Hand-over note, after my visit to the toy importer

The customer wants a radio-controlled talking toy robot for children of five and up, 100,000 a year. A child speaks into a handset and the robot says the words aloud, its eyes glowing as it does so.

What is fixed:
- The handset exists. It sends speech on 49.86 MHz, and a 4.1 kHz tone while its only drive button is held. That button must let the child drive straight ahead and also bring the robot round to a new heading.
- The customer has a stock motor to use: 6 V, 9,000 rpm at 0.7 mN·m, 0.25 A running and 0.8 A stalled, 20 by 15 by 25 mm, 2 mm shaft.

Targets:
- At least 0.2 m/s on hard floors indoors, turning round in a gap of 0.8 m.
- Speech and control over 5 m.
- Three hours of play on ordinary shop batteries, changed without tools.
- Arms posed by hand that stay where they are put, with 30 g in each hand.
- Base at most 220 mm long, 200 mm over the arms, 260 mm to the top of the head and 400 mm over everything, for the carton. At most 900 g with batteries.
- Toy safety to EN 71.

How it will be treated: children lean on its head (100 N), drag it sideways by a hand (40 N), pick it up by whatever sticks out and knock it on its side. It should still work afterwards.

Cost: 12 dollars ex works, without handset and batteries. The buyer was firm on this.

Our side: we mould plastics and assemble by hand. Our moulds can have two side slides at most, and the line's drivers are set for one tapping screw, 2.6 by 8 mm.

The designer's answer:

I start with the loads. A child's 100 N on the head and about 7.5 N of weight must reach the floor through the wheels. A 40 N pull across the hand, 133 mm from the shoulder, is 5.3 N·m. On a hard floor the tyres need perhaps a tenth of the weight, 0.8 N.

**One button, two directions**

The handset sends one tone, with nothing for left or right. A motor for each rear wheel would steer best, but it needs a second gear train and motor bridge, and the tone cannot tell the two apart. At 12 dollars I keep one motor and let its direction steer. Each new press turns it round: ahead the robot runs straight, in reverse a small wheel under the nose swings out by 32° and brings it about.

That wheel is 32 by 5.5 mm. One end of its axle sits in a swivelling pivot, and its 6 mm head rolls under a rail. The swing is 12.8 mm of rail, or 0.68 of a turn, so it takes about 70 mm of travel. The swung axle points at a centre 184 mm to one side of the robot.

The rear wheels are 36 mm across, on one axle. With the motor at 9,000 rpm under load I want about 60 to 1. Two stages would need a 78-tooth gear; at module 0.5 its radius is 19.5 mm, more than the wheel's. Three stages of 10:36, 10:36 and 10:48 give 62.2, so 145 rpm and 0.27 m/s. The motor's 0.7 mN·m becomes 0.0007 × 62.2 × 0.9³ = 0.032 N·m, or 1.8 N at the tyres against the 0.8 N needed.

The motor pinion is brass, turned and hobbed. The compound gears are acetal and the axle gear nylon, since the last mesh carries the most load and unlike plastics wear each other less. The acetal gear case serves as its own bearings. Two prongs on the chassis back up the motor, so that a fall does not push it out of mesh.

**A hand on the head**

A hand on a bare head would press on the roof lamp, so a clear polycarbonate dome covers it. Dome and head lie flange on flange in a groove of the collar, and the body carries the load down.

On the 107.5 mm wheelbase the rear takes 59 N, 30 N a wheel, and the nose 49 N. If the gear case alone held the rear axle, its inner bearing would end 40 mm from the tyre's middle: 1,200 N·mm on a 3 mm axle is about 450 MPa, enough to bend soft headed steel. So ribs in the rear body stand 0.25 mm above the axle, close beside the wheels. The lever falls to 10 mm and the stress to about 115 MPa. At the nose, pivot and rail hold the steering axle 23 mm apart with the wheel between them, which gives about 105 MPa.

Two more wheels at the front corners hang 3 mm clear and only stop the robot tipping. They use the rear wheel's moulding on thinner pins.

**Voice beside a noisy motor**

One 9 V block for everything would last 0.55 Ah / (0.25 + 0.11 A) = 1.5 hours. Four C cells would last, but weigh about 270 g against 140 g for four AA cells and a block together. That takes the robot to about 890 g before the larger battery bay is counted. So four AA cells drive the motor. Sound and lamps get their own 9 V block, which keeps the motor's voltage dips out of the receiver's supply. The block lies above the cells, where the base has height to spare; beside them it would need a larger door.

Each rail has a resettable fuse that trips at 0.5 A, under the stalled motor's 0.8 A. A two-pole slide switch breaks both.

The 88 by 52 mm receiver board stands in the torso, with a 50 mm, 8 ohm speaker behind it, facing back. A quarter wave at 49.86 MHz is 1.5 m, so any aerial that fits is short. Mine is a rod of 0.8 mm spring wire, 333 mm long above its root, and a coil on the board has to tune it.

**Arms that stay put**

A 30 g load at 133 mm is 0.04 N·m, and the arm itself adds about half as much. A rubber ring squeezed from 2 to 1.6 mm in the shoulder should give about 0.3 N·m, an estimate. The shoulder stub is moulded on the arm shell, 16 mm outside and 12.6 mm inside; the 5.3 N·m puts 22 MPa in it, which ABS bears.

Each hand has a fixed finger and a sprung jaw. The spring's 7 N at 4.3 mm from the pin gives about 1 N at the fingertips, 28.5 mm out. With friction of 0.3 on two faces that holds 0.6 N, twice the load.

**Two halves that trap everything**

A body stacked from base, torso and collar would need screws at every joint. I split it front and rear instead: one closing traps head, dome and both arms, with four screws from behind. Steering, batteries and drive stand in line on a separate chassis, which comes off with four screws from below.

At 100,000 a year nearly everything structural is injection moulded, with 2 mm walls on body and chassis. The colours are in the plastic, which saves painting. Only head, finger, jaw, chassis and the two body halves need slides, never more than two. Axles and pins are cold headed, tyres pressed in natural rubber, contacts stamped, springs coiled.

Motor, speaker, switch, lamps, friction rings and plugs are bought. All 37 screws are the line's 2.6 by 8.

Most leads, 1.2 mm over the insulation, end in keyed plugs on the board. Moulded forks hold them clear of wheels and axle. The aerial's lead runs up the other side from the motor's pair.

Assembly starts with hands and arms, then the drive, then the loaded chassis. Board, switch and screen go into the front half and the speaker into the rear. Head and arms are laid in, the halves closed, the chassis plugged in through the hollow waist and screwed on. For service the chassis comes off first. Batteries go in through a latched door in the floor.

**Against the brief**

- Size: met. Base 198 mm of 220, 177 of 200 over the arms, 235 of 260 to the dome's top, 350 of 400 to the aerial's tip.
- Mass: about 760 g of 900 with batteries, met by estimate; to be weighed.
- Stock motor and speed: met by calculation, 0.27 m/s on 6 V against 0.2.
- One button, turning in 0.8 m: met on paper. With an arm held forward the robot sweeps about 0.65 m, plus at most 0.07 m while the wheel swings out. Both rear wheels share an axle and scrub, so the real circle is to be tested; if it is too wide, one of them must idle. There is no straight reverse.
- Handset, glowing eyes, 5 m: to be tested. The receiver's circuit is only outlined and must be designed first.
- Three hours: the block gives 5 hours at its loudest by rated capacity, and the motor needs 0.75 Ah of the AA cells. To be tested.
- Batteries without tools: met, about 5 N on the latch frees the door, but a child can open it too. That stays open: it is to be checked against EN 62115 and put to the buyer, and the latch may need a second catch.
- 100 N on the head: met at the axles by calculation, for a push straight down on the middle. About 30 mm to one side, all 59 N falls on one rear wheel, about 230 MPa; 50 mm forward, the nose takes 95 N, about 205 MPa. Soft C10C can yield at about 180 MPa, so both axles need a harder steel. Pushes off the middle, dome, collar and steering plate are to be tested.
- 40 N on a hand: to be tested. The stub bears it by calculation, but the keeper hangs on a single screw, and I estimate that the finger's seat in the wrist bears about 45 N, a thin margin. The pull on that screw has to be worked out, and the seat's ribs made stronger.
- 30 g and held poses: the grip is met by calculation, the shoulder's friction to be tested.
- Falls, lifting by arm or aerial: to be tested.
- EN 71: to be tested. I am least sure of a hard pull on the aerial's tip. If it comes off, a plain wire would leave a bare end 114 mm above the dome, where a child leans over; so the wire ends in a closed loop, 4.8 mm across, inside the tip, and the pull is to be tested on that.
- Two slides, one screw: met.
- 12 dollars: not costed, so not shown; mouldings, bought parts and hand work have to be priced before tooling. One motor, unpainted mouldings, one moulding for four of the wheels and one screw size serve it.

One more weak spot: the axle gear needs a bulge in the chassis that hangs 3.4 mm above the floor, so the robot is for hard floors, not deep carpet.

design.py (build123d, millimetres) builds the pieces and their assembly, and ends with product, the parts list, where each made piece names the folder of its shop programs. Its other words: bodies: what moves as one, the first standing still; joins: how the copies of a body hold; joints: a tree, each at 0 in the pose drawn; flexible: thin and springy; stops: copies that meet at the end of a range; couples: gears, screws, belts and cables; rolls: how it runs on the floor; springs: their two ends; cables: drawn only; order: each copy with the way it comes from, and how far; show: about six seconds of the product at work; along: threaded on before the wire is fixed; in_place: wound, tied or threaded where it sits; limbs: a latch, tab or flap that bends as part of its piece; yearly: how many are made in a year; spec: the ratings, loads, sizes and flows of such a product; drives: what moves each axis; tools: tool points with their payload. Part 1 of 3:

FILE: design.py
"""Radio-controlled talking toy robot: a two-part silver body on a motor chassis, with a clear dome and posable arms."""

import functools
import math

from build123d import *


# ---- Moulding and screws
WALL = 2  # body and chassis
THIN = 1.6  # smaller mouldings
DRAFT = 1  # degrees
FINE_DRAFT = 0.6  # degrees, on ribs, grooves and in bores
SCREW_D, SCREW_L, SCREW_HEAD, SCREW_HEAD_H = 2.6, 8, 4.9, 2.15  # pan-head tapping screw, the only size
PILOT, CLEAR, SINK, BOSS = 2.1, 2.9, 5.8, 5.5  # its pilot hole, clearance hole, counterbore and boss
PILOT_DEPTH = 7.2
RIB = 1.2

# ---- Body: both halves are drawn facing -y, with the seam on y = 0
PAST = 10  # the forms run this far past the seam before they are split
GROOVE, FLANK = 0.8, 0.55  # depth of all grooves and sunk panels, and the width of their sloping flanks
TORSO_HALF, TORSO_FLAT = 62, 25.5  # eight-sided: half across the flats, half of a flat
TORSO_Z0, TORSO_Z1, TORSO_BEVEL_Z = 71, 166.5, 163.5
FLANK_GROOVES = [114 + 7.5 * k for k in range(4)]
CHEST_GROOVES = [7 * (k - 1.5) for k in range(4)]
GROOVE_W, LINE_W = 2.5, 1.5
HEM_GROOVE_Z, CRANK_Z, CRANK_RISE = 77.5, 83, 7.5
TRAY_X, TRAY_SLOT, TRAY_RECESS = 52.5, (105.5, 112), (91.5, 98)
SCREEN_Z, BEZEL, BEZEL_MOUTH, WINDOW = 126, (50, 40), (46, 35), (41.5, 31.5)
BEZEL_PROUD, WINDOW_Y = 0.8, 59
WING_X, WING_HALF = 41, (19.5, 12)
BUTTON_X, BUTTON, BUTTON_PITCH = 32, (5.2, 6), 7
SWITCH_Z, SWITCH_FIELD, SWITCH_SLOT = 91, (26, 7), (9.6, 4.2)
GRILLE_Z, GRILLE_TIP, GRILLE_SIDE, GRILLE_FRAME = 127.5, 26.5, 12, 2
HORN_R, HORN_FLOOR_R, HORN_HOLE_D, HORN_Y = 13.5, 9.5, 11.5, 60.5
SOUND_R, SOUND_D, SOUND_STEP = 17, 1.8, 10.5
PEG_X, PEG_Z, PEG_D, PEG_Y, PEG_RIBS = 33.5, 156, 9.5, 64.5, 8
SHOULDER_Z, SHOULDER_D, SHOULDER_X = 146, 28, 69.3
SHOULDER_BORE, SHOULDER_WALL_X, SHOULDER_LEAD = 16.4, 58.8, (0.5, 2.5)  # the lead-in at the seam: wide, deep
NECK_R, NECK_TOP, NECK_BLOCK = 49.5, 169, (57.5, 10.5)
COLLAR_R, COLLAR_Z0, COLLAR_Z1 = 61.5, 170, 185
BAND_R, BAND_Z0, BAND_Z1, BAND_T, BAND_W, BAND_ARC = 60.3, 172, 180.5, 0.2, 8, 179.6
WAIST_R, WAIST_STEP_R, WAIST_STEP_Z = 45, 47.5, 56
WAIST_BLOCK_X, TUBE_D, TUBE_Y = 57.5, 7.5, 12.5
WAIST_PANEL, WAIST_GROOVES = (27, 59, 65), (17.5, 21.5, 25.5)
NECK_SCREW, WAIST_SCREW = (52.3, 165.5), (52, 60)  # x, z
SPIGOT_D, SPIGOT_L, SPIGOT_PLAY, BODY_SCREW_Y = 4.6, 1.5, 0.1, 3.3  # the screw bosses locate one half on the other
RIM_Z, FOOT_Z, DECK_Z, PANEL_Z, RIDGE_Z = 19.5, 27.5, 50.5, 52.5, 54
# Half plans (x, y, corner radius) of the base, each at its foot and at its top
SKIRT_PLAN = [(65.5, -74.5, 10), (49.5, -74.5), (40.5, -90)], [(55.5, -63.5, 7), (39.5, -63.5), (32.3, -75.9)]
PANEL_PLAN = [(73, -25), (65, -30)], [(59.5, -24.5), (55.5, -27)]
NOSE_PLAN = [(33, -36), (16, -89), (0, -102.5, 13)], [(22, -36), (9.5, -75), (0, -83, 11)]
TAIL_PLAN = [(30, -36), (14, -89), (10, -98.5)], [(22, -36), (10, -75.8), (7.3, -82.2)]
BUMPER_Z, BUMPER_JOINTS, TAIL_BUMPER_PITCH = 25.3, (17, 23.5, 26.3, 29.1, 31.9, 38), 3.6
LOUVRES, CORNER_LOUVRES, TAIL_PANELS = (43, 39, 35), (43.5, 36), ((41.7, 47.5), (38.8, 40.4), (32, 37.5))
NOSE_SLOT_Z, NOSE_SLOT_PITCH, LADDER = (30.5, 50.5), (7, 5), (49, 44, 39, 34)
PANEL_MARK_Y, PANEL_MARK_Z, PANEL_MARK_D = 10.5, 39.5, 13
TAIL_MARK, TAIL_STUD_D, TAIL_CORNER_PAD = [(2.5, -71), (5, -84)], 3.2, (10.6, 13)
TAIL_MARK_Z = 51.5  # the recess runs out over the tail's edge at this height, open toward the back

# ---- Dome and head
DOME_R, DOME_Z, DOME_WALL = 55, 180, 1.5
FLANGE_R, FLANGE_T = 58, 1.9  # dome and head lie flange on flange in the collar's groove
HEAD_Z, HEAD_DECK_R, HEAD_FLAT_Y, HEAD_STEP = 185.5, 51, 39, 3.5
HEAD_FRONT, HEAD_BACK = (30.5, 25, 32), (29, 34, 27.5)  # half width and y at the foot, height
HEAD_SIDE_LEAN, HEAD_BACK_LEAN = 4, 14  # degrees
EAR_STEPS = [(17, 32), (14, 35.5), (11.5, 38), (4, 42)]  # radius, x
EAR_RIB = 2.5, 9  # wide, high
DOME_PILOTS, DOME_PILOT_H = (90, 210, 330), 3  # ribs that centre the dome on the head
LENS, LENS_H, LENS_Z = (54, 28), 3.2, 16
EYE_X, EYE_D, EYE_DEPTH, EYE_WINDOW = 12, 21, 9, (48, 22)
KEY_W = 4  # clocks head and dome in the collar
LED_D, LED_RIM, LED_H, LED_SEAT = 5, 5.8, 8.6, 5.1
PIP_Z = 25.2  # the pip's flange, above the head's deck

# ---- Arms: x along the upper arm, z outward from the inner face
ARM_X = 69.5
UPPER_ARM, FOREARM, ELBOW = 56.5, 47.5, 32
ARM_HALF = 17, 15.5, 14.5  # at shoulder, elbow and wrist
ARM_SEAM, ARM_T, ARM_BEVEL, ARM_WALL = 3.3, 15.5, 2, 1.8
ELBOW_NOTCHES = (16, 4.7), (-20.5, 6.5)  # from the elbow's middle, radius
STRIP_HALF, STRIP_H = 7.2, 1.5
HUB_R, HUB_TOP, DISH_R, DISH_FLOOR, DISH_BOSS_R, DISH_RIBS = 12.8, 18.8, 10.5, 15.3, 3.3, 24
ARM_RINGS, ARM_RING_D, VENT_AT = (24.5, 35.3, 46), 6.4, 26.5
ARM_SCREW_AT = 24, 29  # along the upper arm and the forearm
WRIST_RIB_Y, WRIST_RIB_L, WRIST_RIB_TOP = 4.2, 38, 11
STUB_D, STUB_L, STUB_BORE, STUB_FLATS = 16, 7.6, 12.6, 11.2
STUB_RIBS, ARM_BOSS_Z = (0, 40, 140, 220, 320), ARM_SEAM + 1.5  # degrees from the upper arm; where the bosses end
RING_SEAT_D, RING_SEAT_L = 13.2, 2.5
RING_D, RING_CORD = 13, 2  # O-ring 13 x 2, squeezed by a fifth
KEEPER_D, KEEPER_WELL, KEEPER_PLAY = 22, 8, 0.08
RIGHT_ARM_POSE, LEFT_ARM_POSE = 163, 99  # degrees forward from hanging
ARM_STOPS = 2.3, 323  # the hand meets the base, from the front and from behind

# ---- Hands: x from the wrist, z as on the arm. Rows: x, half width, back of the finger, back of the jaw
HAND_ROWS = [(0.3, 10.8, -2, 13.2), (17, 13.5, -1.5, 15.5), (22, 13.5, -1.2, 16.7), (35, 8.5, 3.5, 11.5)]
KNUCKLE_ROWS = [(18.2, 12.8, -0.7, 14.8), (19.4, 13.5, -1.3, 15.8)]  # the crease round the outside
HAND_MID = 7.3
JAW_STRIP_HALF, JAW_STRIP_H = 6.5, 0.7
JAW_PIN, JAW_PIN_D, JAW_PIN_L, JAW_OPEN = (6.5, 2.7), 2, 22, 28
GRIP_GAP, GRIP_TIP = (22, 5.2, 10.5), [(28.5, HAND_MID), (35, 5.7)]
TONGUE_X, TONGUE_HALF = 31, 3.5
FINGER_ROOM = [(10.5, 10.7), (17, 11.8), (22, 11.8), (31, 8.4)]  # x, half width
JAW_ROOM = [(0, 7.7), (11, 7.7), (12.5, 11), (17, 11.8), (22, 11.8), (33.3, 7.5)]
TANG_L, TANG_HALF, TANG_TOP, TANG_KEY, LUG_TOP = 12, 7.3, 11.5, (2, 4.1), 8.8
FINGER_RIB_Y, FINGER_RIB_END = (5.4, 6.7), 22
JAW_SPRING_X, JAW_SPRING_Z, JAW_SEAT = (-10.2, 2.6), 7, (4.7, 9.2)  # its seats are upright between these heights
JAW_SPRING_D, JAW_SPRING_WIRE, JAW_SPRING_COILS, JAW_SPRING_FREE = 4, 0.6, 10, 15  # 7 N shut, 16 N open

# ---- Chassis
FLOOR_Z = 10.5
FLOOR_TOP = FLOOR_Z + WALL
CHASSIS_EDGE_R, LIP_H = 3, 1.5
WHEEL_D, WHEEL_W, WHEEL_RIM_D, WHEEL_HUB_L = 36, 12, 30, 13.6
AXLE_D, AXLE_END_D, AXLE_COLLAR, HUB_GRIP = 3, 2.7, (4.2, 1.2), 6
STUB_AXLE_D, STUB_AXLE_L, STUB_AXLE_HEAD, LUG_T = 2.5, 21, (3.4, 1.2), 3
TYRE_STRETCH = 0.03  # of the rim's diameter
AXLE_STOP_X, AXLE_STOP_PLAY = 41.8, 0.25
REAR_WHEEL, FRONT_WHEEL = (52, 48.5, WHEEL_D / 2), (49, -50.5, WHEEL_D / 2 + 3.3)  # the front wheels only keep it from tipping
WELL = 14.4, 37
FRONT_POST, REAR_POST, POST_TOP = (37, 58), (40, 58), 34  # chassis screws: x, y from the seam
FLOOR_SLOT, AXLE_WINDOW, INSERT_PANEL = (29, -61, 5, 2.5), (60.9, 2.8, 9), (42, -82, -39)
STEER_Y, STEER_D, STEER_W, STEER_RIM_D, STEER_SWING = -59, 32, 5.5, 26, 32
KINGPIN_X, PIVOT_D, PIVOT_PEG_D, PIVOT_TOP = 12, 6, 3, 23.5
STEER_SLOT = 8.7, 35, 3.5  # wide, long, corner: 1 clear of the tyre, which is 32.6 across on its rim
STEER_AXLE_END, ROLLER_R, ROLLER_D, ROLLER_L = 13, 21.5, 6, 2.8  # its end in the pivot; its head, from the kingpin
STEER_HUB_L, STOP_OVERRUN, GUIDE_Z, GUIDE_SCREW_X, GUIDE_SCREW_Y = 8, 12.5, 20.2, 20, (-46, -77)
GUIDE_ENDS, GUIDE_RIB_X, GUIDE_RIB = (-26.5, 20.5), (-12, 15), (1.5, 6)  # y from the axle; ribs beside the slot, their width and height
PAD_Z = 18.8  # top of the bosses that carry battery box and gear case
DOOR_X0, DOOR_HALF, DOOR_T, DOOR_HOLE = -31.7, 30.2, 1.8, (2.5, 18.5)
HINGE_X, HINGE_Z, HINGE_PIN_D, HINGE_PIN_L = 34.5, 10, 2.6, 3
LATCH_HALF, LATCH_X, LATCH_TOP, LATCH_T, LATCH_NIB = 7, -39, 30, 1.8, 1.2  # about 5 N on the tab free it
LATCH_NIB_Z, LATCH_RAMP, LATCH_ROOT_Z = FLOOR_TOP, 4.5, LATCH_TOP - 2  # the nib hangs on the floor by a square face
DOOR_OPEN, LATCH_PRESS = 181.5, 6  # the open door lies flat on the chassis

# ---- Cells
CELL_D, CELL_L, CELL_PITCH, CELL_Z = 14.3, 50.3, 14.8, 20.1  # AA, IEC LR6
NUB_D, NUB_H = 5.1, 1.2  # its positive pole
# A coil at each negative pole: 3.4 N on the shortest cell of the standard (49.2), 5.7 N on the longest (50.5), elastic until solid
CELL_SPRING_D, CELL_SPRING_WIRE, CELL_SPRING_COILS, CELL_SPRING_L, CELL_SPRING_FREE = 4.8, 0.5, 4.5, 6, 9
RIBBON_W, RIBBON_T, RIBBON_ROOT, RIBBON_TAIL = 10, 0.2, 7, 15
BLOCK, BLOCK_CASE, BLOCK_TOTAL = (26.5, 17.5), 46.2, 51.7  # 9 V, IEC 6LR61, with its snap
BAY_X, BAY_H, POCKET = 1.5, 15.2, (28.2, 57, 18)
BAY_SCREW = 41, 22
CONTACT_T, CONTACT_H, CONTACT_WEB, TAB_W, TAB_H, SOLDER_TAB_H = 0.3, 15, 1.4, 5, 6.6, 10
PIP_D, PIP_H = 2.4, 0.6  # a positive pole bears on it, or a coil is centred by it
BARB_BEND, BARB_K, BARB_SLOT = 0.6, 0.43, 0.7
BARB_W, BARB_L, BARB_ROOT, BARB_ANGLE, SOLDER_HOLE = 1.6, 3.2, 20, 10, (1.5, 2.2)

# ---- Drive: three spur stages, 62.2 to 1, 0.27 m/s at 9,000 rpm
MODULE, SHIFT, ADDENDUM, THINNING = 0.5, 0.3, 0.9, 0.05
PINION_Z, WHEEL_Z, FINAL_Z = 10, 36, 48
PINION_W, GEAR_W, FINAL_W, MOTOR_PINION_W, PINION_BORE = 6, 3, 5, 5, 2
STAGE_ANGLES = 18, 115, 180  # of each line of centres, from the axle to the motor
GEAR_PIN_D, GEAR_PIN_L = 2, 15
CASE_X, CASE_DEPTH, CASE_TUBE_END = -29.3, 17.8, 41.3  # the cover's seat; depths from there
CASE_PLAN = [(-14.5, -5.5), (26.5, -5.5), (26.5, 22.5, 4), (18, 26.5, 4), (-14.5, 26.5, 4)]  # about the axle
CASE_SCREWS = (-10.5, 22.5), (22.8, 19)
CASE_FOOT, COVER_FOOT = (7, 62.5), (-36.5, 39.5)  # x, y of their screws
MOTOR_D, MOTOR_FLATS, MOTOR_L, MOTOR_CAP, MOTOR_BOSS, MOTOR_BOSS_H, MOTOR_SHAFT_D, MOTOR_SHAFT_L = 20.1, 15.1, 25, 5, 6.1, 1.6, 2, 9  # size 130
MOTOR_TAG, MOTOR_KNURL = 6.6, 2.02
MOTOR_PRONG, MOTOR_PRONG_Y, MOTOR_GUSSET = (3.2, 1.8), 5.2, (20, 1.4, 18)  # behind the motor; the gusset's length, thickness and height
CAPACITOR_D, CAPACITOR_T, CAPACITOR_LEG, CAPACITOR_X = 4, 2, 0.5, 6.5
BULGE_X, BULGE_W = -26, 9.4

# ---- Electrics
AERIAL_D, AERIAL_L, AERIAL_LEAN, AERIAL_ROOT = 0.8, 333, 10.3, (26, 92.5)
AERIAL_SCREW, AERIAL_PAD_Z, AERIAL_BEND, TAG_T = (24, 80), 19.6, 2, 0.3
TIP_D, TIP_T = 7, 4
TIP_LOOP = 305  # degrees that the wire turns inside the tip; its end then stands 0.2 from the wire, which closes the loop
BOARD, BOARD_CORNER, BOARD_T, BOARD_Y, BOARD_Z, BOARD_HOLES = (88, 52), 2, 1.6, 35, 117.5, (38.5, 21)
# Keyed sockets, 2.5 pitch: poles, place on the board
SOCKETS = {"J1": (2, -14, -21), "J2": (4, 0, -21), "J3": (2, -26, -21), "BT1": (2, 13, -21), "J4": (2, -27, 21), "J5": (2, 27, 21), "J6": (2, 27, -21)}
SOCKET_PITCH, SOCKET_W, SOCKET_H, PLUG_H = 2.5, 5.75, 7, 7.7
LEAD_D = 1.2  # 26 AWG, good for 2 A
CLIP_SLOT, CLIP_PRONG, CLIP_L, CLIP_H = 1.15, 1.5, 4, 5.5  # forks that pinch the leads
CELL_CLIP, MOTOR_CLIP, FLOOR_CLIP, COVER_CLIP = (-7, 0), (11, 13), (2, 81), (6, 22)  # on box, box, chassis and gear cover
SWITCH_Y, SWITCH_EARS, SWITCH_BODY, SWITCH_LEVER, SWITCH_TRAVEL = 52, 23, (15, 7.5, 7), (3, 6), 3.5
KNOB, KNOB_PROUD = (5.4, 3.8), 4
SCREEN_SEAT_Y, SCREEN_SCREW, SCREEN_CROWN_R = 53.3, 23, 250
SCREEN_EAR_W, SCREEN_GUSSET = 12, (4.6, 4.5)  # x, height
SPEAKER_D, SPEAKER_H, SPEAKER_RIM, SPEAKER_TRAY, SPEAKER_FLOOR, SPEAKER_CUP = 50, 16, 3, 8, 39, 25
SPEAKER_Y, SPEAKER_SCREW, FOAM_T, FOAM_SQUEEZED = 55.2, 31, 1.5, 1

ADD, CUT, KEEP = Mode.ADD, Mode.SUBTRACT, Mode.INTERSECT
SIDES = 1, -1


# ---- Sketches and features that many pieces share


def tan(degrees):
    return math.tan(math.radians(degrees))


def polar(r, degrees, about=(0, 0)):
    return about[0] + r * math.cos(math.radians(degrees)), about[1] + r * math.sin(math.radians(degrees))


def level(z):
    return Plane.XY.offset(z)


def underside(at, z):
    return Plane((*at, z), z_dir=(0, 0, -1))


def facing(y):
    """Upright plane y in front of the seam; it looks out of the body."""
    return Plane.XZ.offset(y)


def inward(y):
    """The same plane looking into the body; its sketches are mirrored in x."""
    return Plane((0, -y, 0), x_dir=(-1, 0, 0), z_dir=(0, 1, 0))


def rect(x0, x1, y0, y1, r=0):
    return [(x0, y0, r), (x1, y0, r), (x1, y1, r), (x0, y1, r)]


def centred(w, h, r=0, at=(0, 0)):
    return rect(at[0] - w / 2, at[0] + w / 2, at[1] - h / 2, at[1] + h / 2, r)


def handed(points, side):
    return [(side * p[0], *p[1:]) for p in points]


def symmetric(half):
    return [*half, *handed([p for p in half[::-1] if p[0]], -1)]


def shrunk(points, by):
    """The outline moved inward; round corners stay concentric."""
    spots = [Vector(p[0], p[1]) for p in points]
    turn = math.copysign(1, sum(a.cross(b).Z for a, b in zip(spots, spots[1:] + spots[:1])))
    moved = []
    for before, here, after, p in zip(spots[-1:] + spots, spots, spots[1:] + spots[:1], points):
        a, b = (Vector(0, 0, turn).cross(v.normalized()) for v in (here - before, after - here))
        new = here + (a + b) * (by / (1 + a.dot(b)))
        r = p[2] if len(p) > 2 else 0
        moved.append((new.X, new.Y, r and max(r - by * math.copysign(1, turn * a.cross(b).Z), 0.3)))
    return moved


def outline(plane, points):
    """A sketch through corners (x, y) or (x, y, radius)."""
    with BuildSketch(plane) as sketch:
        add(Face(Wire.make_polygon([p[:2] for p in points])))
        rounded = [p for p in points if len(p) > 2 and p[2]]
        for r in sorted({p[2] for p in rounded}):
            fillet([v for v in sketch.vertices() if any(p[2] == r and math.dist(p[:2], (v.X, v.Y)) < 1e-4 for p in rounded)], r)
    return sketch.sketch


def lofted(*sketches):
    with BuildPart() as feature:
        loft(list(sketches), ruled=True)
    return feature.part


def pad(plane, points, height, draft=0):
    """An outline drawn up from the plane, narrowing by the draft."""
    if draft:
        return lofted(outline(plane, points), outline(plane.offset(height), shrunk(points, abs(height) * tan(draft))))
    with BuildPart() as feature:
        extrude(outline(plane, points), height, dir=plane.z_dir)
    return feature.part


def turned(plane, profile, at=(0, 0), start=0, arc=360):
    """A profile (radius, height) revolved about the plane's normal."""
    origin = plane.from_local_coords(at)
    out = plane.from_local_coords(polar(1, start, at)) - origin
    with BuildPart() as feature:
        revolve(outline(Plane(origin, x_dir=out, z_dir=out.cross(plane.z_dir)), profile), Axis(origin, plane.z_dir), arc)
    return feature.part


def post(plane, at, d, height, draft=0):
    """A round boss or hole, d across on the plane and narrowing away from it."""
    return turned(plane, [(0, 0), (d / 2, 0), (d / 2 - abs(height) * tan(draft), height), (0, height)], at)


def pilot(plane, at, depth=PILOT_DEPTH):
    """The hole for a tapping screw, with its lead-in, sunk behind the plane."""
    r = PILOT / 2 + 0.04
    return turned(plane, [(0, 0), (r + 0.3, 0), (r, -0.4), (r - depth * tan(FINE_DRAFT), -depth), (0, -depth)], at)


def screw_boss(plane, at, height):
    """A boss that ends on the plane and spreads to its root behind it."""
    return post(plane, at, BOSS, -height, -FINE_DRAFT)


def lead_clip(plane, at, turn=0):
    """Two prongs between which leads are pressed; they run along the plane's x, turned by so much."""
    foot = Plane(plane.location * Location((*at, 0), turn))
    near, far = CLIP_SLOT / 2, CLIP_SLOT / 2 + CLIP_PRONG
    return [pad(foot, rect(-CLIP_L / 2, CLIP_L / 2, side * near, side * far), CLIP_H, FINE_DRAFT) for side in SIDES]


# ---- Body


def to_seam(half):
    """A half plan carried on to the seam with draft, and mirrored."""
    x, y = half[0][:2]
    return symmetric([(x + (PAST - y) * tan(DRAFT), PAST), *half])


TORSO_PLAN = to_seam([(TORSO_HALF, -TORSO_FLAT), (TORSO_FLAT, -TORSO_HALF)])


def between(z0, z1):
    """All that lies between two faces which close in by the draft, away from the seam."""
    return pad(Plane.YZ.offset(-80), [(PAST, z0 - PAST * tan(DRAFT)), (-110, z0 + 110 * tan(DRAFT)), (-110, z1 - 110 * tan(DRAFT)), (PAST, z1 + PAST * tan(DRAFT))], 160)


def plinth(foot, top, height, inset):
    """One tier of the base: an upright rim, a slope and a top."""
    foot, top = (shrunk(plan, 1.17 * inset) for plan in (foot, top))
    rim = shrunk(foot, -0.1 * inset), RIM_Z - inset
    with BuildPart() as tier:
        loft([outline(level(rim[1]), rim[0]), outline(level(FOOT_Z - inset / 4), foot), outline(level(height - inset / 4), top)], ruled=True)
        add(between(0, height - inset - 0.3), mode=KEEP)
    return tier.part


@functools.cache
def base_form(inset, rear):
    with BuildPart() as base:
        add(plinth(*map(to_seam, SKIRT_PLAN), DECK_Z, inset))
        add(plinth(*map(to_seam, PANEL_PLAN), PANEL_Z, inset))
        add(plinth(*map(symmetric, TAIL_PLAN if rear else NOSE_PLAN), RIDGE_Z, inset))
    return base.part


@functools.cache
def torso_form(inset):
    plan = shrunk(TORSO_PLAN, inset)
    knee = TORSO_BEVEL_Z - 0.4 * inset
    with BuildPart() as torso:
        loft([outline(level(TORSO_Z0 - 1), plan), outline(level(knee), plan), outline(level(knee + 4), shrunk(plan, 4))], ruled=True)
        add(between(TORSO_Z0 + inset, TORSO_Z1 - inset), mode=KEEP)
        for side in SIDES:  # tray slots
            slot = rect(TRAY_X - inset, TORSO_HALF + 9, TRAY_SLOT[0] - inset, TRAY_SLOT[1] + inset)
            add(pad(facing(40), handed(slot, side), -40 - PAST, FINE_DRAFT), mode=CUT)
    return torso.part


@functools.cache
def waist_form(inset):
    r, step, z = WAIST_R - inset, WAIST_STEP_R - inset, WAIST_STEP_Z - inset
    return turned(Plane.XY, [(0, DECK_Z - 5), (step, DECK_Z - 5), (step, z - 0.5), (r, z + 0.5), (r, TORSO_Z0 + 5), (0, TORSO_Z0 + 5)], start=170, arc=200)


@functools.cache
def body_form(inset, rear):
    """Half of the body without its details, inset from the outside by so much."""
    with BuildPart() as form:
        add([base_form(inset, rear), waist_form(inset), torso_form(inset)])
        add(post(level(TORSO_Z1 - 5), (0, 0), 2 * (NECK_R - inset), NECK_TOP + 1 + inset - TORSO_Z1 + 5))
        add(pad(level(TORSO_Z1 - 5), shrunk(to_seam([(NECK_BLOCK[0], -NECK_BLOCK[1])]), inset), NECK_TOP + 1 - inset / 2 - TORSO_Z1 + 5))
        # the blocks that carry the waist screws
        for half, z in (((7, 7), (WAIST_SCREW[1], TORSO_Z0 + 3)), ((11, 8.5), (PANEL_Z - 3.5, WAIST_SCREW[1] + 1))):
            loft([outline(level(h), shrunk(to_seam([(WAIST_BLOCK_X, -y)]), inset)) for y, h in zip(half, z)], ruled=True)
        if rear:
            add([post(facing(PEG_Y - 2 * inset), (side * PEG_X, PEG_Z), PEG_D - 2 * inset, 2 * inset - 19, -DRAFT) for side in SIDES])
        split(bisect_by=facing(-inset / 2), keep=Keep.TOP)
    return form.part


def stencil(points, y0, y1, draft=0):
    """A shape as seen from the front, between two distances from the seam."""
    return pad(facing(y1), points, y0 - y1, draft)


def engraving(stencils, floor):
    """What the stencils cover of the layer above the floor."""
    return [layer for shape in stencils for layer in (shape - floor).solids()]


def relief(form, points, height=-GROOVE):
    """A sunk or raised mark with sloping flanks on one facet of the form, outlined as seen from the front."""
    sight = lambda x, z: Axis((x, -120, z), (0, 1, 0))
    origin, normal = form.find_intersection_points(sight(*(sum(p[k] for p in points) / len(points) for k in (0, 1))))[0]
    facet = Plane(origin, z_dir=normal)
    shape = [(*tuple(facet.to_local_coords(facet.intersect(sight(*p[:2]))))[:2], *p[2:]) for p in points]
    return lofted(*(outline(Plane(origin + (0, k * height / normal.Y, 0), facet.x_dir, normal), shrunk(shape, k * FLANK)) for k in (-0.4, 1)))


def torso_groove(z, end=0, rise=0):
    """A groove round the torso; it ends at that x on each side, or rises toward the middle."""

    def path(inset, up):
        seam, corner, flat = shrunk(TORSO_PLAN, inset)[:3]
        x = (end or WING_X) + inset / 2
        half = [(*seam[:2], z + up), (*corner[:2], z + up), (x, flat[1] + x - flat[0], z + up), (*flat[:2], z + rise + up)]
        return half[:3] if end else symmetric(half)

    edges = [path(k * GROOVE, side * (GROOVE_W / 2 - k * FLANK)) for k, side in ((-0.4, -1), (1, -1), (1, 1), (-0.4, 1))]
    return [lofted(*(Face(Wire.make_polygon(handed(corners, side))) for corners in zip(*edges))) for side in (SIDES if end else [1])]


def torso_marks(rear):
    """Grooves and sunk panels of the torso."""
    marks = [*torso_groove(HEM_GROOVE_Z), *torso_groove(CRANK_Z, rise=CRANK_RISE)]
    marks += [groove for z in FLANK_GROOVES for groove in torso_groove(z, TORSO_FLAT + 0.5 if rear else WING_X + 0.7)]
    section = symmetric([(GROOVE_W / 2 - k * FLANK, k * (GROOVE + 0.05) - TORSO_HALF) for k in (-0.4, 1)])
    foot = TORSO_Z0 + (2.5 if rear else 0)
    marks += [pad(level(foot), [(x + u, y) for u, y in section], TORSO_Z1 - foot) for x in CHEST_GROOVES]
    return marks + engraving([stencil(handed(rect(TRAY_X, TORSO_HALF + 3, *TRAY_RECESS), side), -1, 40, FINE_DRAFT) for side in SIDES], torso_form(GROOVE))


def waist_marks():
    wide, z0, z1 = WAIST_PANEL
    frame = centred(wide, z1 - z0, at=(0, (z0 + z1) / 2))
    stencils = [stencil(frame, 35, 50) - stencil(shrunk(frame, 1.2), 34, 51)]
    stencils += [stencil(handed(rect(WAIST_GROOVES[-1] + 3, WAIST_R - 4, z0 + 2, z0 + 3.3), side), 14, 50) for side in SIDES]
    grooves = [relief(waist_form(0), rect(side * x - 0.9, side * x + 0.9, z0 - 0.5, z1 + 3)) for x in WAIST_GROOVES for side in SIDES]
    return grooves + engraving(stencils, waist_form(GROOVE))


def louvre(form, x, z0, z1, side):
    """A sunk band on the skirt's front that starts at x and turns the corner."""
    foot, top = (plan[-1][0] for plan in SKIRT_PLAN)
    corner = lambda z: foot + (top - foot) * (z - FOOT_Z) / (DECK_Z - FOOT_Z)
    bands = [(x, z0), (corner(z0) + 2, z0), (corner(z1) + 2, z1), (x - (z1 - z0) / 5, z1)], [(corner(z0) - 1, z0), (corner(z0) + 4, z0), (corner(z1) + 4, z1), (corner(z1) - 1, z1)]
    return [relief(form, handed(band, side)) for band in bands]


def base_marks(rear):
    """Louvres, slots and panels of the base, and the grooves round its bumpers."""
    form, low, top = base_form(0, rear), RIM_Z - 1, BUMPER_Z + 0.6
    marks, stencils = [], []
    panel_floor = plinth(*(to_seam([(plan[0][0] - 0.3, -40)]) for plan in PANEL_PLAN), PANEL_Z, GROOVE - 0.2)
    for side in SIDES:
        stencils.append(stencil(handed([(50, low), (51.6, low), (51.6, top - 1.4), (70, top - 1.4), (70, top + 0.3), (50, top + 0.3)], side), 37, 77, FINE_DRAFT))
        stencils += [stencil(handed(centred(22, 4, at=(59.5 + (DECK_Z - z) * 0.3, z)), side), 46, 76, FINE_DRAFT) for z in CORNER_LOUVRES]
        stencils.append(pad(level(DECK_Z - 3), handed([(41.5, -57), (45.5, -57), (48, -66), (41.5, -66)], side), 4))
        mark = [(-35, -0.53, 0), (-PANEL_MARK_Y, -0.5, 0.47), (-PANEL_MARK_Y, 0.5, 0.47), (-35, 0.53, 0)]
        marks.append(pad(Plane.YZ.offset(side * 61), [(y, PANEL_MARK_Z + z * PANEL_MARK_D, r * PANEL_MARK_D) for y, z, r in mark], side * 14) - panel_floor)
        if rear:
            marks += [band for z0, z1 in TAIL_PANELS for band in louvre(form, 15 + (DECK_Z - z0) / 5, z0, z1, side)]
        else:
            marks += [band for k, z in enumerate(LOUVRES) for band in louvre(form, 23.5 + 0.8 * k, z - 1.1, z + 1.1, side)]
            stencils.append(stencil(handed([(0.9, low), (1.9, low), (1.9, top - 1.2), (10, top - 1.2), (10, low), (11.2, low), (11.2, top), (0.9, top)], side), 90, 100))
    if rear:
        marks += [relief(form, centred(12 + 0.8 * k, 2, at=(0, z))) for k, z in enumerate(LADDER)]
        stencils.append(pad(level(TAIL_MARK_Z), symmetric(TAIL_MARK), 5))
    else:
        (z0, z1), (x0, x1), w = NOSE_SLOT_Z, NOSE_SLOT_PITCH, GROOVE_W / 2
        marks += [relief(form, [(x0 * k - w, z0, 0.9), (x0 * k + w, z0, 0.9), (x1 * k + w, z1, 0.9), (x1 * k - w, z1, 0.9)]) for k in (-1, 0, 1)]
    return marks + engraving(stencils, base_form(GROOVE - 0.1, rear))


def bumpers(rear):
    """Rows of small raised pads along the rim."""
    spans = [(side * (a + 0.25), side * (b - 0.25)) for a, b in zip(BUMPER_JOINTS, BUMPER_JOINTS[1:]) for side in SIDES]
    pads = [rect(*span, RIM_Z + 0.5, BUMPER_Z) for span in spans]
    if rear:
        middle = (RIM_Z + 0.5 + BUMPER_Z) / 2
        pads += [centred(2.4, BUMPER_Z - RIM_Z - 0.5, at=(TAIL_BUMPER_PITCH * k, middle)) for k in (-2, -1, 1, 2)]
        pads += [handed(rect(*TAIL_CORNER_PAD, RIM_Z + 0.5, BUMPER_Z), side) for side in SIDES]
        pads.append(centred(TAIL_STUD_D, TAIL_STUD_D, TAIL_STUD_D / 2 - 0.1, (0, middle)))
    return [relief(base_form(0, rear), shape, 0.7) for shape in pads]


def collar():
    groove, ledge, lip = FLANGE_R + 0.4, DOME_Z - FLANGE_T, DOME_Z + FLANGE_T + 0.2
    outside = [(NECK_R - 1, NECK_TOP - 0.3), (COLLAR_R - 0.5, COLLAR_Z0), (COLLAR_R - 0.5, BAND_Z0 - 0.1), (BAND_R, BAND_Z0), (BAND_R, BAND_Z1), (COLLAR_R, BAND_Z1 + 0.1), (COLLAR_R, COLLAR_Z1 - 3), (DOME_R + 1, COLLAR_Z1)]
    inside = [(DOME_R + 0.3, COLLAR_Z1 - 0.1), (DOME_R + 0.3, lip + 0.15), (groove, lip), (groove, ledge), (DOME_R - 0.5, ledge - 0.15), (DOME_R - 0.5, ledge - 1.5), (groove, ledge - 1.7), (groove, COLLAR_Z0 + 1.8), (NECK_R - WALL, NECK_TOP + 1.5), (NECK_R - WALL, NECK_TOP - 0.3)]
    return turned(Plane.XY, outside + inside, start=180, arc=180)


def shoulder_axis(side):
    return Plane((0, 0, SHOULDER_Z), x_dir=(0, 0, side), z_dir=(side, 0, 0))


def shoulder_ring(side):
    """Half of the collar in which an arm turns; the friction ring runs in its inner wall."""
    r, bore, x0, x1 = SHOULDER_D / 2, SHOULDER_BORE / 2, SHOULDER_WALL_X, SHOULDER_X
    profile = [(bore, x0 + 1), (r, x0 + 1), (r, x1 - 0.15), (bore, x1), (bore, x1 - 2), (r - 2, x1 - 2.15), (r - 2, x0 + 3.65), (bore, x0 + 3.5)]
    return turned(shoulder_axis(side), profile, arc=180)


def shoulder_socket(side):
    r, bore, x = SHOULDER_D / 2 - 1, SHOULDER_BORE / 2, SHOULDER_WALL_X
    return turned(shoulder_axis(side), [(0, x - 1), (bore, x - 1), (bore, x + 2), (r, x + 2), (r, x + 6), (0, x + 6)])


def shoulder_lead(side):
    """It widens the bore at the seam, so that the halves close over the friction ring without nipping it."""
    (wide, deep), bore = SHOULDER_LEAD, SHOULDER_BORE / 2
    half = [(0, bore + wide), (-deep, math.sqrt(bore**2 - deep**2) - 0.05)]
    return pad(Plane.YZ.offset(side * (SHOULDER_WALL_X - 1)), [(y, SHOULDER_Z + z) for y, z in about_x(half)], side * 6)


def body_screws():
    return [(side * x, z) for x, z in (NECK_SCREW, WAIST_SCREW) for side in SIDES]


def chassis_screws(rear):
    x, y = REAR_POST if rear else FRONT_POST
    return [(side * x, -y) for side in SIDES]


def body_shell(rear, sunk, raised, inside):
    """What the two halves have in common: skin, collar, shoulders and screw bosses; and what each has on its skin and inside."""
    with BuildPart() as room:
        add(body_form(WALL, rear))
        bosses = [post(facing(-2), (side * NECK_SCREW[0], NECK_SCREW[1]), 9.5 if rear else 7, 42, -FINE_DRAFT) for side in SIDES]
        bosses += [post(facing(-2), (side * WAIST_SCREW[0], WAIST_SCREW[1]), TUBE_D + 1, 14, -FINE_DRAFT) for side in SIDES]
        bosses += [screw_boss(underside(at, POST_TOP), (0, 0), 16) for at in chassis_screws(rear)]
        bosses += [pad(facing(-2), handed(rect(SHOULDER_WALL_X, TORSO_HALF, SHOULDER_Z - SHOULDER_D / 2 - 0.3, SHOULDER_Z + SHOULDER_D / 2 + 0.3), side), 32, -FINE_DRAFT) for side in SIDES]
        add(bosses + inside, mode=CUT)
    with BuildPart() as shell:
        add(body_form(0, rear))
        add([*torso_marks(rear), *waist_marks(), *base_marks(rear), *sunk], mode=CUT)
        add([*bumpers(rear), *raised, *(post(facing(TUBE_Y), (side * WAIST_SCREW[0], WAIST_SCREW[1]), TUBE_D, -TUBE_Y, -DRAFT) for side in SIDES)])
        add([room.part, *(shoulder_socket(side) for side in SIDES)], mode=CUT)
        add([collar(), *(shoulder_ring(side) for side in SIDES)])
        add([shoulder_lead(side) for side in SIDES], mode=CUT)
    return shell.part


def chassis_pilots(rear):
    return [pilot(underside(at, POST_TOP), (0, 0), 13) for at in chassis_screws(rear)]


def screen_window(y, size, bow, r):
    """The screen's outline: four bowed sides and round corners."""
    w, h = size[0] / 2 - bow / 2, size[1] / 2 - bow
    with BuildSketch(facing(y).shift_origin((0, -y, SCREEN_Z))) as window:
        with BuildLine():
            for k in SIDES:
                ThreePointArc((k * w, -k * h), (k * size[0] / 2, 0), (k * w, k * h))
                ThreePointArc((k * w, k * h), (0, k * size[1] / 2), (-k * w, k * h))
        make_face()
        fillet(window.vertices(), r)
    return window.sketch


def front_openings():
    """Screen window and switch slot."""
    bevel = lofted(screen_window(TORSO_HALF + BEZEL_PROUD, BEZEL_MOUTH, 0.1, 0.6), screen_window(WINDOW_Y, WINDOW, 2, 2.5))
    return [bevel, stencil(centred(*SWITCH_SLOT, at=(0, SWITCH_Z)), TORSO_HALF - WALL, TORSO_HALF + 1)]


def board_screws():
    return [(sx * BOARD_HOLES[0], BOARD_Z + sz * BOARD_HOLES[1]) for sx in SIDES for sz in SIDES]


def screen_screws():
    return [(0, SCREEN_Z + side * SCREEN_SCREW) for side in SIDES]


def switch_screws():
    return [(side * SWITCH_EARS / 2, SWITCH_Z) for side in SIDES]


def speaker_screws():
    return [(0, GRILLE_Z + side * SPEAKER_SCREW) for side in SIDES]


def seam_tongues():
    """They lap the seam inside the rear half."""
    x = TORSO_HALF + TORSO_FLAT * tan(DRAFT) - WALL
    section = [(x - 1.3, 2.5), (x - 0.5, 2.5), (x - 0.1, 1.8), (x - 0.1, 0), (x + 0.5, 0), (x + 0.3, -TORSO_FLAT), (x - 1.8, -TORSO_FLAT - 1)]
    spans = (TORSO_Z0 + 5, TRAY_SLOT[0] - 5), (TRAY_SLOT[1] + 5, SHOULDER_Z - 21)
    return [pad(level(z0), handed(section, side), z1 - z0) & stencil(rect(-70, 70, z0, z1), -3, TORSO_FLAT + 2, DRAFT) for z0, z1 in spans for side in SIDES]


def make_front_body():
    skin, torso = facing(TORSO_HALF - 1), torso_form(0)
    (long, short), x = WING_HALF, TORSO_FLAT - 1
    wing = [(x, long), (WING_X, short), (WING_X, -short), (x, -long), (x, LINE_W + 0.2 - long), (WING_X - LINE_W, 0.6 - short), (WING_X - LINE_W, short - 0.6), (x, long - LINE_W - 0.2)]
    wings = [relief(torso, [(side * u, SCREEN_Z + v) for u, v in wing], -0.7) for side in SIDES]
    buttons = [relief(torso, centred(*BUTTON, 2.9, (side * BUTTON_X, SCREEN_Z + k * BUTTON_PITCH)), 0.7) for k in (-1, 0, 1) for side in SIDES]
    bezel = pad(skin, centred(BEZEL[0] + 1, BEZEL[1] + 1, at=(0, SCREEN_Z)), 1 + BEZEL_PROUD, 20)
    switch_field = pad(skin, centred(SWITCH_FIELD[0] + 1, SWITCH_FIELD[1] + 1, 3.8, (0, SWITCH_Z)), 1.4, 30)
    # the window's rim, and bosses for screen, switch and board
    rim = stencil(centred(BEZEL[0] - 2, BEZEL[1] - 2, at=(0, SCREEN_Z)), WINDOW_Y, TORSO_HALF)
    seats = [(y, at, depth) for y, spots, depth in ((SCREEN_SEAT_Y, screen_screws(), PILOT_DEPTH), (SWITCH_Y, switch_screws(), 8), (BOARD_Y, board_screws(), 9)) for at in spots]
    with BuildPart() as body:
        add(body_shell(False, wings, [bezel, switch_field, *buttons], [rim, *(screw_boss(inward(y), at, TORSO_HALF - y) for y, at, _ in seats)]))
        add([*seam_tongues(), stencil(centred(KEY_W, 2 * FLANGE_T + 1, at=(0, DOME_Z)), DOME_R + 0.5, FLANGE_R + 1)])
        add([turned(facing(0), [(0, 0), (SPIGOT_D / 2, 0), (SPIGOT_D / 2 - 0.03, 0.4 - SPIGOT_L), (SPIGOT_D / 2 - 0.3, -SPIGOT_L), (0, -SPIGOT_L)], at) for at in body_screws()])
        dimples = [post(facing(TUBE_Y), (side * WAIST_SCREW[0], WAIST_SCREW[1]), TUBE_D - 3, -2, DRAFT) for side in SIDES]
        pilots = [*(pilot(inward(y), at, depth) for y, at, depth in seats), *(pilot(inward(-SPIGOT_L), at, 8) for at in body_screws()), *chassis_pilots(False)]
        add([*front_openings(), *dimples, *pilots], mode=CUT)
    return body.part


def rear_openings():
    """The horn with its hole, and the wells for the body screws."""
    top = TORSO_HALF + 1.5
    shapes = [turned(facing(0), [(0, HORN_Y - 2), (HORN_HOLE_D / 2, HORN_Y - 2), (HORN_HOLE_D / 2, HORN_Y), (HORN_FLOOR_R, HORN_Y), (HORN_R - 1.5, top), (0, top)], (0, GRILLE_Z))]
    r, floor = SPIGOT_D / 2 + SPIGOT_PLAY, BODY_SCREW_Y
    socket = [(0, 0), (r + 0.3, 0), (r + 0.02, 0.4), (r, SPIGOT_L + 0.1), (CLEAR / 2, SPIGOT_L + 0.1), (CLEAR / 2, floor)]
    for at in body_screws():
        well = [(SINK / 2 - 0.2, floor), (SINK / 2 + 0.2, 40), (0, 40)] if at[1] > SHOULDER_Z else [(2.6, floor), (2.75, TUBE_Y), (0, TUBE_Y)]
        shapes.append(turned(facing(0), socket + well, at))
    return shapes


def grille():
    """A six-sided frame, four pairs of ribs and a horn."""
    hexagon = symmetric([(0, GRILLE_TIP), (TORSO_FLAT, GRILLE_SIDE), (TORSO_FLAT, -GRILLE_SIDE), (0, -GRILLE_TIP)])
    skin = facing(TORSO_HALF).shift_origin((0, -TORSO_HALF, GRILLE_Z))
    with BuildPart() as frame:
        add(pad(skin.offset(-1), shrunk(hexagon, -0.1), 2.2, 20))
        add(pad(skin.offset(0.1), shrunk(hexagon, GRILLE_FRAME + 0.4), 2, -20), mode=CUT)
        rib = lambda turn, across: [polar(across + v, turn + 90, polar(u, turn)) for u, v, _ in rect(HORN_R - 1, HORN_R + 7.5, -0.9, 0.9)]
        add([pad(skin, rib(45 + 90 * k, side * 1.4), 0.9, 25) for k in range(4) for side in SIDES])
        add(post(skin, (0, 0), 2 * HORN_R + 1, 1.5, 18))
    return frame.part


def axle_stops():
    """Cross ribs that meet the rear axle beside its wheels when a hand leans on the robot."""
    foot = REAR_WHEEL[2] + AXLE_D / 2 + AXLE_STOP_PLAY
    return [pad(level(foot), centred(*size, at=(side * AXLE_STOP_X, -REAR_WHEEL[1])), DECK_Z - foot, -FINE_DRAFT) for size in ((1.2, 7), (5, 1.2)) for side in SIDES]


def peg_cup(side):
    """The ribbed dish in the end of a peg."""
    r, face = PEG_D / 2 - 1.2, facing(PEG_Y).shift_origin((side * PEG_X, -PEG_Y, PEG_Z))
    with BuildPart() as cup:
        add(turned(face, [(0, 0), (r, 0), (1, -2), (0, -2)]))
        add([turned(face, [(1.3, -2), (r + 0.1, -2), (r + 0.1, 0), (r - 0.3, 0), (1.3, -1.4)], start=360 / PEG_RIBS * k, arc=180 / PEG_RIBS) for k in range(PEG_RIBS)], mode=CUT)
    return cup.part


def make_rear_body():
    r, inner, bed = SPEAKER_D / 2, TORSO_HALF - WALL, SPEAKER_Y + FOAM_SQUEEZED
    # the horn's back, the speaker's seat and its two bosses
    horn = turned(facing(0), [(0, HORN_Y - 2), (HORN_FLOOR_R + 0.7, HORN_Y - 2), (HORN_R, inner + 1), (0, inner + 1)], (0, GRILLE_Z))
    seat = [(r - SPEAKER_RIM + 0.3, bed), (r + 0.15, bed), (r + 0.3, SPEAKER_Y - 1.2), (r + 1.3, SPEAKER_Y - 1.2), (r + 1.4, SPEAKER_Y + 1), (r + 1.5, inner + 1), (r - SPEAKER_RIM + 0.2, inner + 1)]
    bosses = [screw_boss(inward(SPEAKER_Y - 1.5), at, inner - SPEAKER_Y + 2.5) for at in speaker_screws()]
    with BuildPart() as body:
        add(body_shell(True, [peg_cup(side) for side in SIDES], [grille()], [horn, turned(facing(0), seat, (0, GRILLE_Z)), *bosses, *axle_stops()]))
        sound_holes = [post(facing(inner - 1), polar(SOUND_R, 90 * group + SOUND_STEP * k, (0, GRILLE_Z)), SOUND_D, 4) for group in range(4) for k in range(-2, 3)]
        pilots = [*(pilot(inward(SPEAKER_Y - 1.5), at, 6.9) for at in speaker_screws()), *chassis_pilots(True)]
        add([*rear_openings(), *sound_holes, *pilots, aerial_notch()], mode=CUT)
    return body.part


def aerial_notch():
    return stencil(centred(1.8, 4, at=(-AERIAL_ROOT[0], RIM_Z)), 85, 95)


def make_name_band():
    """One for each half of the collar, so that the body opens without cutting it."""
    return turned(Plane.XY, rect(BAND_R, BAND_R + BAND_T, 0, BAND_W), start=270 - BAND_ARC / 2, arc=BAND_ARC)


def make_screen():
    """A shallow glossy tray with a crowned face, on two gusseted ears; z = 0 lies on its bosses."""
    depth, size = WINDOW_Y - SCREEN_SEAT_Y, (WINDOW[0] + 3, WINDOW[1] + 3)
    crown, toe, (x, high) = depth + 0.35 - SCREEN_CROWN_R, SCREEN_SCREW + 2, SCREEN_GUSSET
    with BuildPart() as screen:
        for inset, mode in ((0, ADD), (WALL, CUT)):
            with BuildPart(mode=mode):
                add(pad(level(-WALL - inset), centred(size[0] - 2 * inset, size[1] - 2 * inset, 4 - inset), depth + 2 * WALL + 1, DRAFT))
                with Locations(Location((0, 0, crown), (0, 90, 90))):
                    Sphere(SCREEN_CROWN_R - inset, mode=KEEP)
            if not inset:
                add(pad(level(-WALL), centred(SCREEN_EAR_W, 2 * SCREEN_SCREW + 7, 3), WALL, DRAFT))
                with BuildPart():
                    add([pad(Plane.XY, centred(RIB + 0.2, 2 * toe, at=(side * x, 0)), high, DRAFT) for side in SIDES])
                    add(pad(Plane.YZ.offset(-SCREEN_EAR_W / 2), symmetric([(toe - 0.1, 0), (toe - 0.2, 0.5), (size[1] / 2 - 0.5, high)]), SCREEN_EAR_W), mode=KEEP)
        with Locations((0, SCREEN_SCREW), (0, -SCREEN_SCREW)):
            Hole(CLEAR / 2)
    return screen.part


def make_switch_knob():
    """z = 0 slides on the inside of the chest."""
    w, h = KNOB
    tip = WALL + KNOB_PROUD
    with BuildPart() as knob:
        add(pad(Plane.XY, centred(SWITCH_SLOT[0] + SWITCH_TRAVEL, h + 3, 1), -1.2))
        add(pad(Plane.XY, centred(w, h, 0.5), tip - 0.5, DRAFT))
        add([pad(level(tip - 0.5), centred(0.9, h - 0.5, at=(1.7 * k, 0)), 0.5) for k in (-1, 0, 1)])
        add(pad(level(-1.2), centred(SWITCH_LEVER[0] + 2.6, SWITCH_LEVER[0] + 2.6, 0.8), -3.5, DRAFT))
        add(pad(level(-4.7), centred(SWITCH_LEVER[0] - 0.04, SWITCH_LEVER[0] - 0.04), 3), mode=CUT)
    return knob.part


def make_speaker_pad():
    """A foam ring that seals the speaker to the body and keeps it from buzzing."""
    return turned(Plane.XY, rect(SPEAKER_D / 2 - SPEAKER_RIM, SPEAKER_D / 2, 0, FOAM_T))


def make_speaker_clamp():
    """A ring that bears on the speaker's rim; z = 0 lies on its bosses."""
    with BuildPart() as clamp:
        with BuildSketch():
            Circle(SPEAKER_D / 2 + 1.5)
            SlotCenterToCenter(2 * SPEAKER_SCREW, 7, rotation=90)
            Circle(SPEAKER_D / 2 - SPEAKER_RIM + 0.4, mode=CUT)
            with Locations((0, SPEAKER_SCREW), (0, -SPEAKER_SCREW)):
                Circle(CLEAR / 2, mode=CUT)
        extrude(amount=-WALL)
    return clamp.part


# ---- Dome and head


def keyway(z):
    return pad(level(z), rect(-KEY_W / 2 - 0.15, KEY_W / 2 + 0.15, -FLANGE_R - 1, -DOME_R - 0.3), FLANGE_T)


def make_dome():
    with BuildPart() as dome:
        with BuildSketch(Plane.XZ):
            Circle(DOME_R)
            Rectangle(FLANGE_R, FLANGE_T, align=Align.MIN)
            Circle(DOME_R - DOME_WALL, mode=CUT)
            Rectangle(FLANGE_R, FLANGE_R, align=Align.MIN, mode=KEEP)
        revolve(axis=Axis.Z)
        add(keyway(0), mode=CUT)
    return dome.part

def head_face():
    """The plane of the face, at the middle of the lens."""
    return Plane((0, -HEAD_FRONT[1] + LENS_Z * tan(DRAFT), LENS_Z), x_dir=(1, 0, 0), z_dir=(0, -1, tan(DRAFT)))


@functools.cache
def head_form(inset):
    """The head's outside, inset by so much; z = 0 is its deck."""
    (wf, yf, hf), (wb, yb, hb) = HEAD_FRONT, HEAD_BACK
    foot, rim = DOME_Z - FLANGE_T - HEAD_Z, HEAD_DECK_R - inset
    taper = (wf - wb) / (yf + yb)

    def plan(z):
        front, back, lean = -yf + z * tan(DRAFT), yb - z * tan(HEAD_BACK_LEAN), z * tan(HEAD_SIDE_LEAN)
        return outline(level(z), shrunk(symmetric([(wf - lean, front, 2), (wf - lean - taper * (back - front), back, 2)]), inset))

    roof = Plane((0, -yf, hf - inset), x_dir=(1, 0, 0), z_dir=(0, hf - hb, yf + yb - hb * tan(HEAD_BACK_LEAN)))
    ear = [(0, 0), (EAR_STEPS[0][0] + 0.4 - inset, 0)]
    for (r, x), (next_r, _) in zip(EAR_STEPS[:2], EAR_STEPS[1:]):
        ear += [(r - inset, x - 0.15 - inset), (next_r - inset, x - inset)]
    ear += [(r - inset, x - inset) for r, x in EAR_STEPS[2:]] + [(0, EAR_STEPS[-1][1] + 0.2 - inset)]
    with BuildPart() as head:
        loft([plan(-3), plan(hf + 1)], ruled=True)
        split(bisect_by=roof, keep=Keep.BOTTOM)
        add([turned(Plane((0, 0, -inset - 0.1), x_dir=(0, side, 0), z_dir=(side, 0, 0)), ear, arc=180) for side in SIDES])
        with BuildPart():
            add(turned(Plane.XY, [(0, foot - inset), (rim + 0.8, foot - inset), (rim, -inset), (0, -inset)]))
            add(pad(level(1), rect(-50, 50, -60, -HEAD_FLAT_Y + inset), -1 - HEAD_STEP - inset, 3), mode=CUT)
    return head.part


def make_head():
    foot = DOME_Z - FLANGE_T - HEAD_Z
    with BuildPart() as head:
        add(head_form(0))
        add(turned(Plane.XY, rect(HEAD_DECK_R - 1, FLANGE_R, foot, foot + FLANGE_T)))
        add(pad(level(-HEAD_STEP), rect(-0.9, 0.9, -HEAD_FLAT_Y - 6, -HEAD_FLAT_Y + 0.5), HEAD_STEP - 0.5, DRAFT))
        spine = Plane((0, HEAD_BACK[1] - 0.5, 0), x_dir=(-1, 0, 0), z_dir=(0, 1, tan(HEAD_BACK_LEAN)))
        add(lofted(outline(spine, rect(-2.6, 2.6, -0.5, HEAD_BACK[2] - 0.5)), outline(spine.offset(1.1), rect(-1.5, 1.5, -0.5, HEAD_BACK[2] - 1.5))))
        add([pad(level(-0.5), handed(rect(EAR_STEPS[1][1], EAR_STEPS[-1][1] + 0.5, -EAR_RIB[0] / 2, EAR_RIB[0] / 2), side), EAR_RIB[1], 2) for side in SIDES])
        r, top = DOME_R - DOME_WALL - 0.15, foot + FLANGE_T
        add([turned(Plane.XY, [(HEAD_DECK_R, top), (r, top), (r - 0.15, top + DOME_PILOT_H - 1), (r - 1, top + DOME_PILOT_H), (HEAD_DECK_R, top + DOME_PILOT_H)], start=at - 0.75, arc=1.5) for at in DOME_PILOTS])
        add(head_form(THIN), mode=CUT)
        add(post(level(PIP_Z + 1), (0, 0), LED_D + 2.8, 3, -DRAFT))  # socket of the pip
        add(post(level(PIP_Z), (0, 0), LED_SEAT, 8), mode=CUT)
        add(pad(head_face().offset(1), centred(*EYE_WINDOW, 2), -3), mode=CUT)
        add(keyway(foot), mode=CUT)
    return head.part


def make_face_lens():
    with BuildPart() as lens:
        add(pad(Plane.XY, centred(*LENS, 2.5), LENS_H, 2))
        fillet(lens.faces().sort_by(Axis.Z)[-1].edges(), 1.5)
        add(pad(Plane.XY, shrunk(centred(*LENS, 2.5), 1.4), LENS_H - 1.5), mode=CUT)
    return lens.part


def make_lamp_holder():
    """Two reflector cups on a flange that lies between the head and the lens."""
    r, t, socket = EYE_D / 2, LENS_H - 1.6, LED_SEAT / 2
    with BuildPart() as holder:
        add(pad(Plane.XY, shrunk(centred(*LENS, 2.5), 1.55), t))
        for side in SIDES:
            add(turned(Plane.XY, [(0, 0), (r, 0), (socket + 1.4, 3 - EYE_DEPTH), (socket + 1.3, -EYE_DEPTH), (0, -EYE_DEPTH)], (side * EYE_X, 0)))
            add(turned(Plane.XY, [(0, t), (r - 0.3, t), (socket, 3.5 - EYE_DEPTH), (socket, -EYE_DEPTH), (0, -EYE_DEPTH)], (side * EYE_X, 0)), mode=CUT)
    return holder.part


# ---- Arms: the right one is drawn, the left one is its mirror image


def on_forearm(along, across=0):
    return polar(across, ELBOW + 90, polar(along, ELBOW, (UPPER_ARM, 0)))


def at_elbow(across):
    return polar(across, ELBOW / 2 + 90, (UPPER_ARM, 0))


def wrist_plane():
    return Plane((*on_forearm(FOREARM), 0), x_dir=(*polar(1, ELBOW), 0), z_dir=(0, 0, 1))


def arm_screws():
    return [(ARM_SCREW_AT[0], 0), on_forearm(ARM_SCREW_AT[1])]


def arm_outline(z, inset):
    shoulder, elbow, wrist = ARM_HALF
    mitre = elbow / math.cos(math.radians(ELBOW / 2))
    back = [(0, -shoulder), at_elbow(-mitre), on_forearm(FOREARM - 4.5, -wrist), on_forearm(FOREARM, 2.5 - wrist)]
    front = [on_forearm(FOREARM, wrist - 2.5), on_forearm(FOREARM - 4.5, wrist), at_elbow(mitre), (0, shoulder)]
    corners = [p[:2] for p in shrunk(back + front, inset)[1:-1]]
    r = shoulder - inset
    with BuildSketch(level(z)) as sketch:
        with BuildLine():
            Polyline((0, -r), *corners, (0, r))
            ThreePointArc((0, r), (-r, 0), (0, -r))
        make_face()
    return sketch.sketch


def arm_form(rows, inset=0):
    """The arm through rows (z, inset), with the notches on both sides of the elbow."""
    with BuildPart() as form:
        loft([arm_outline(z, inset + more) for z, more in rows], ruled=True)
        (z0, _), (z1, _) = rows[0], rows[-1]
        for across, r in ELBOW_NOTCHES:
            add(turned(Plane.XY, [(0, z0), *((r + inset + abs(z - ARM_SEAM) * tan(DRAFT), z) for z in (z0, z1)), (0, z1)], at_elbow(across), start=ELBOW / 2 + math.copysign(90, across)), mode=CUT)
    return form.part


def tang_rest(z, height):
    """A rib that ends on the tail of the finger's tang."""
    return pad(wrist_plane().offset(z), rect(0.3 - TANG_L, 1.5 - TANG_L, -5, 5), height, -DRAFT)


def stub(top):
    """The shoulder's stub, up to that height."""
    r = lambda z: STUB_D / 2 + z * tan(FINE_DRAFT)
    return turned(Plane.XY, [(0, -STUB_L), (r(-STUB_L) - 0.3, -STUB_L), (r(0.3 - STUB_L), 0.3 - STUB_L), (r(top), top), (0, top)])


def stub_bore(play, top):
    """The room in the stub, less the play; its two flats turn the keeper, so that the screw can't work loose."""
    with BuildPart() as bore:
        add(post(level(-STUB_L), (0, 0), STUB_BORE - 2 * play, top + STUB_L, FINE_DRAFT))
        add(pad(level(-STUB_L), centred(STUB_FLATS - 2 * play, STUB_D), top + STUB_L, FINE_DRAFT), mode=KEEP)
    return bore.part


def shoulder_rib(angle, length):
    return pad(Plane(Location((0, 0, ARM_BOSS_Z + 0.1), angle)), rect(0, length, -RIB / 2 + 0.05, RIB / 2 - 0.05), HUB_TOP, -FINE_DRAFT)
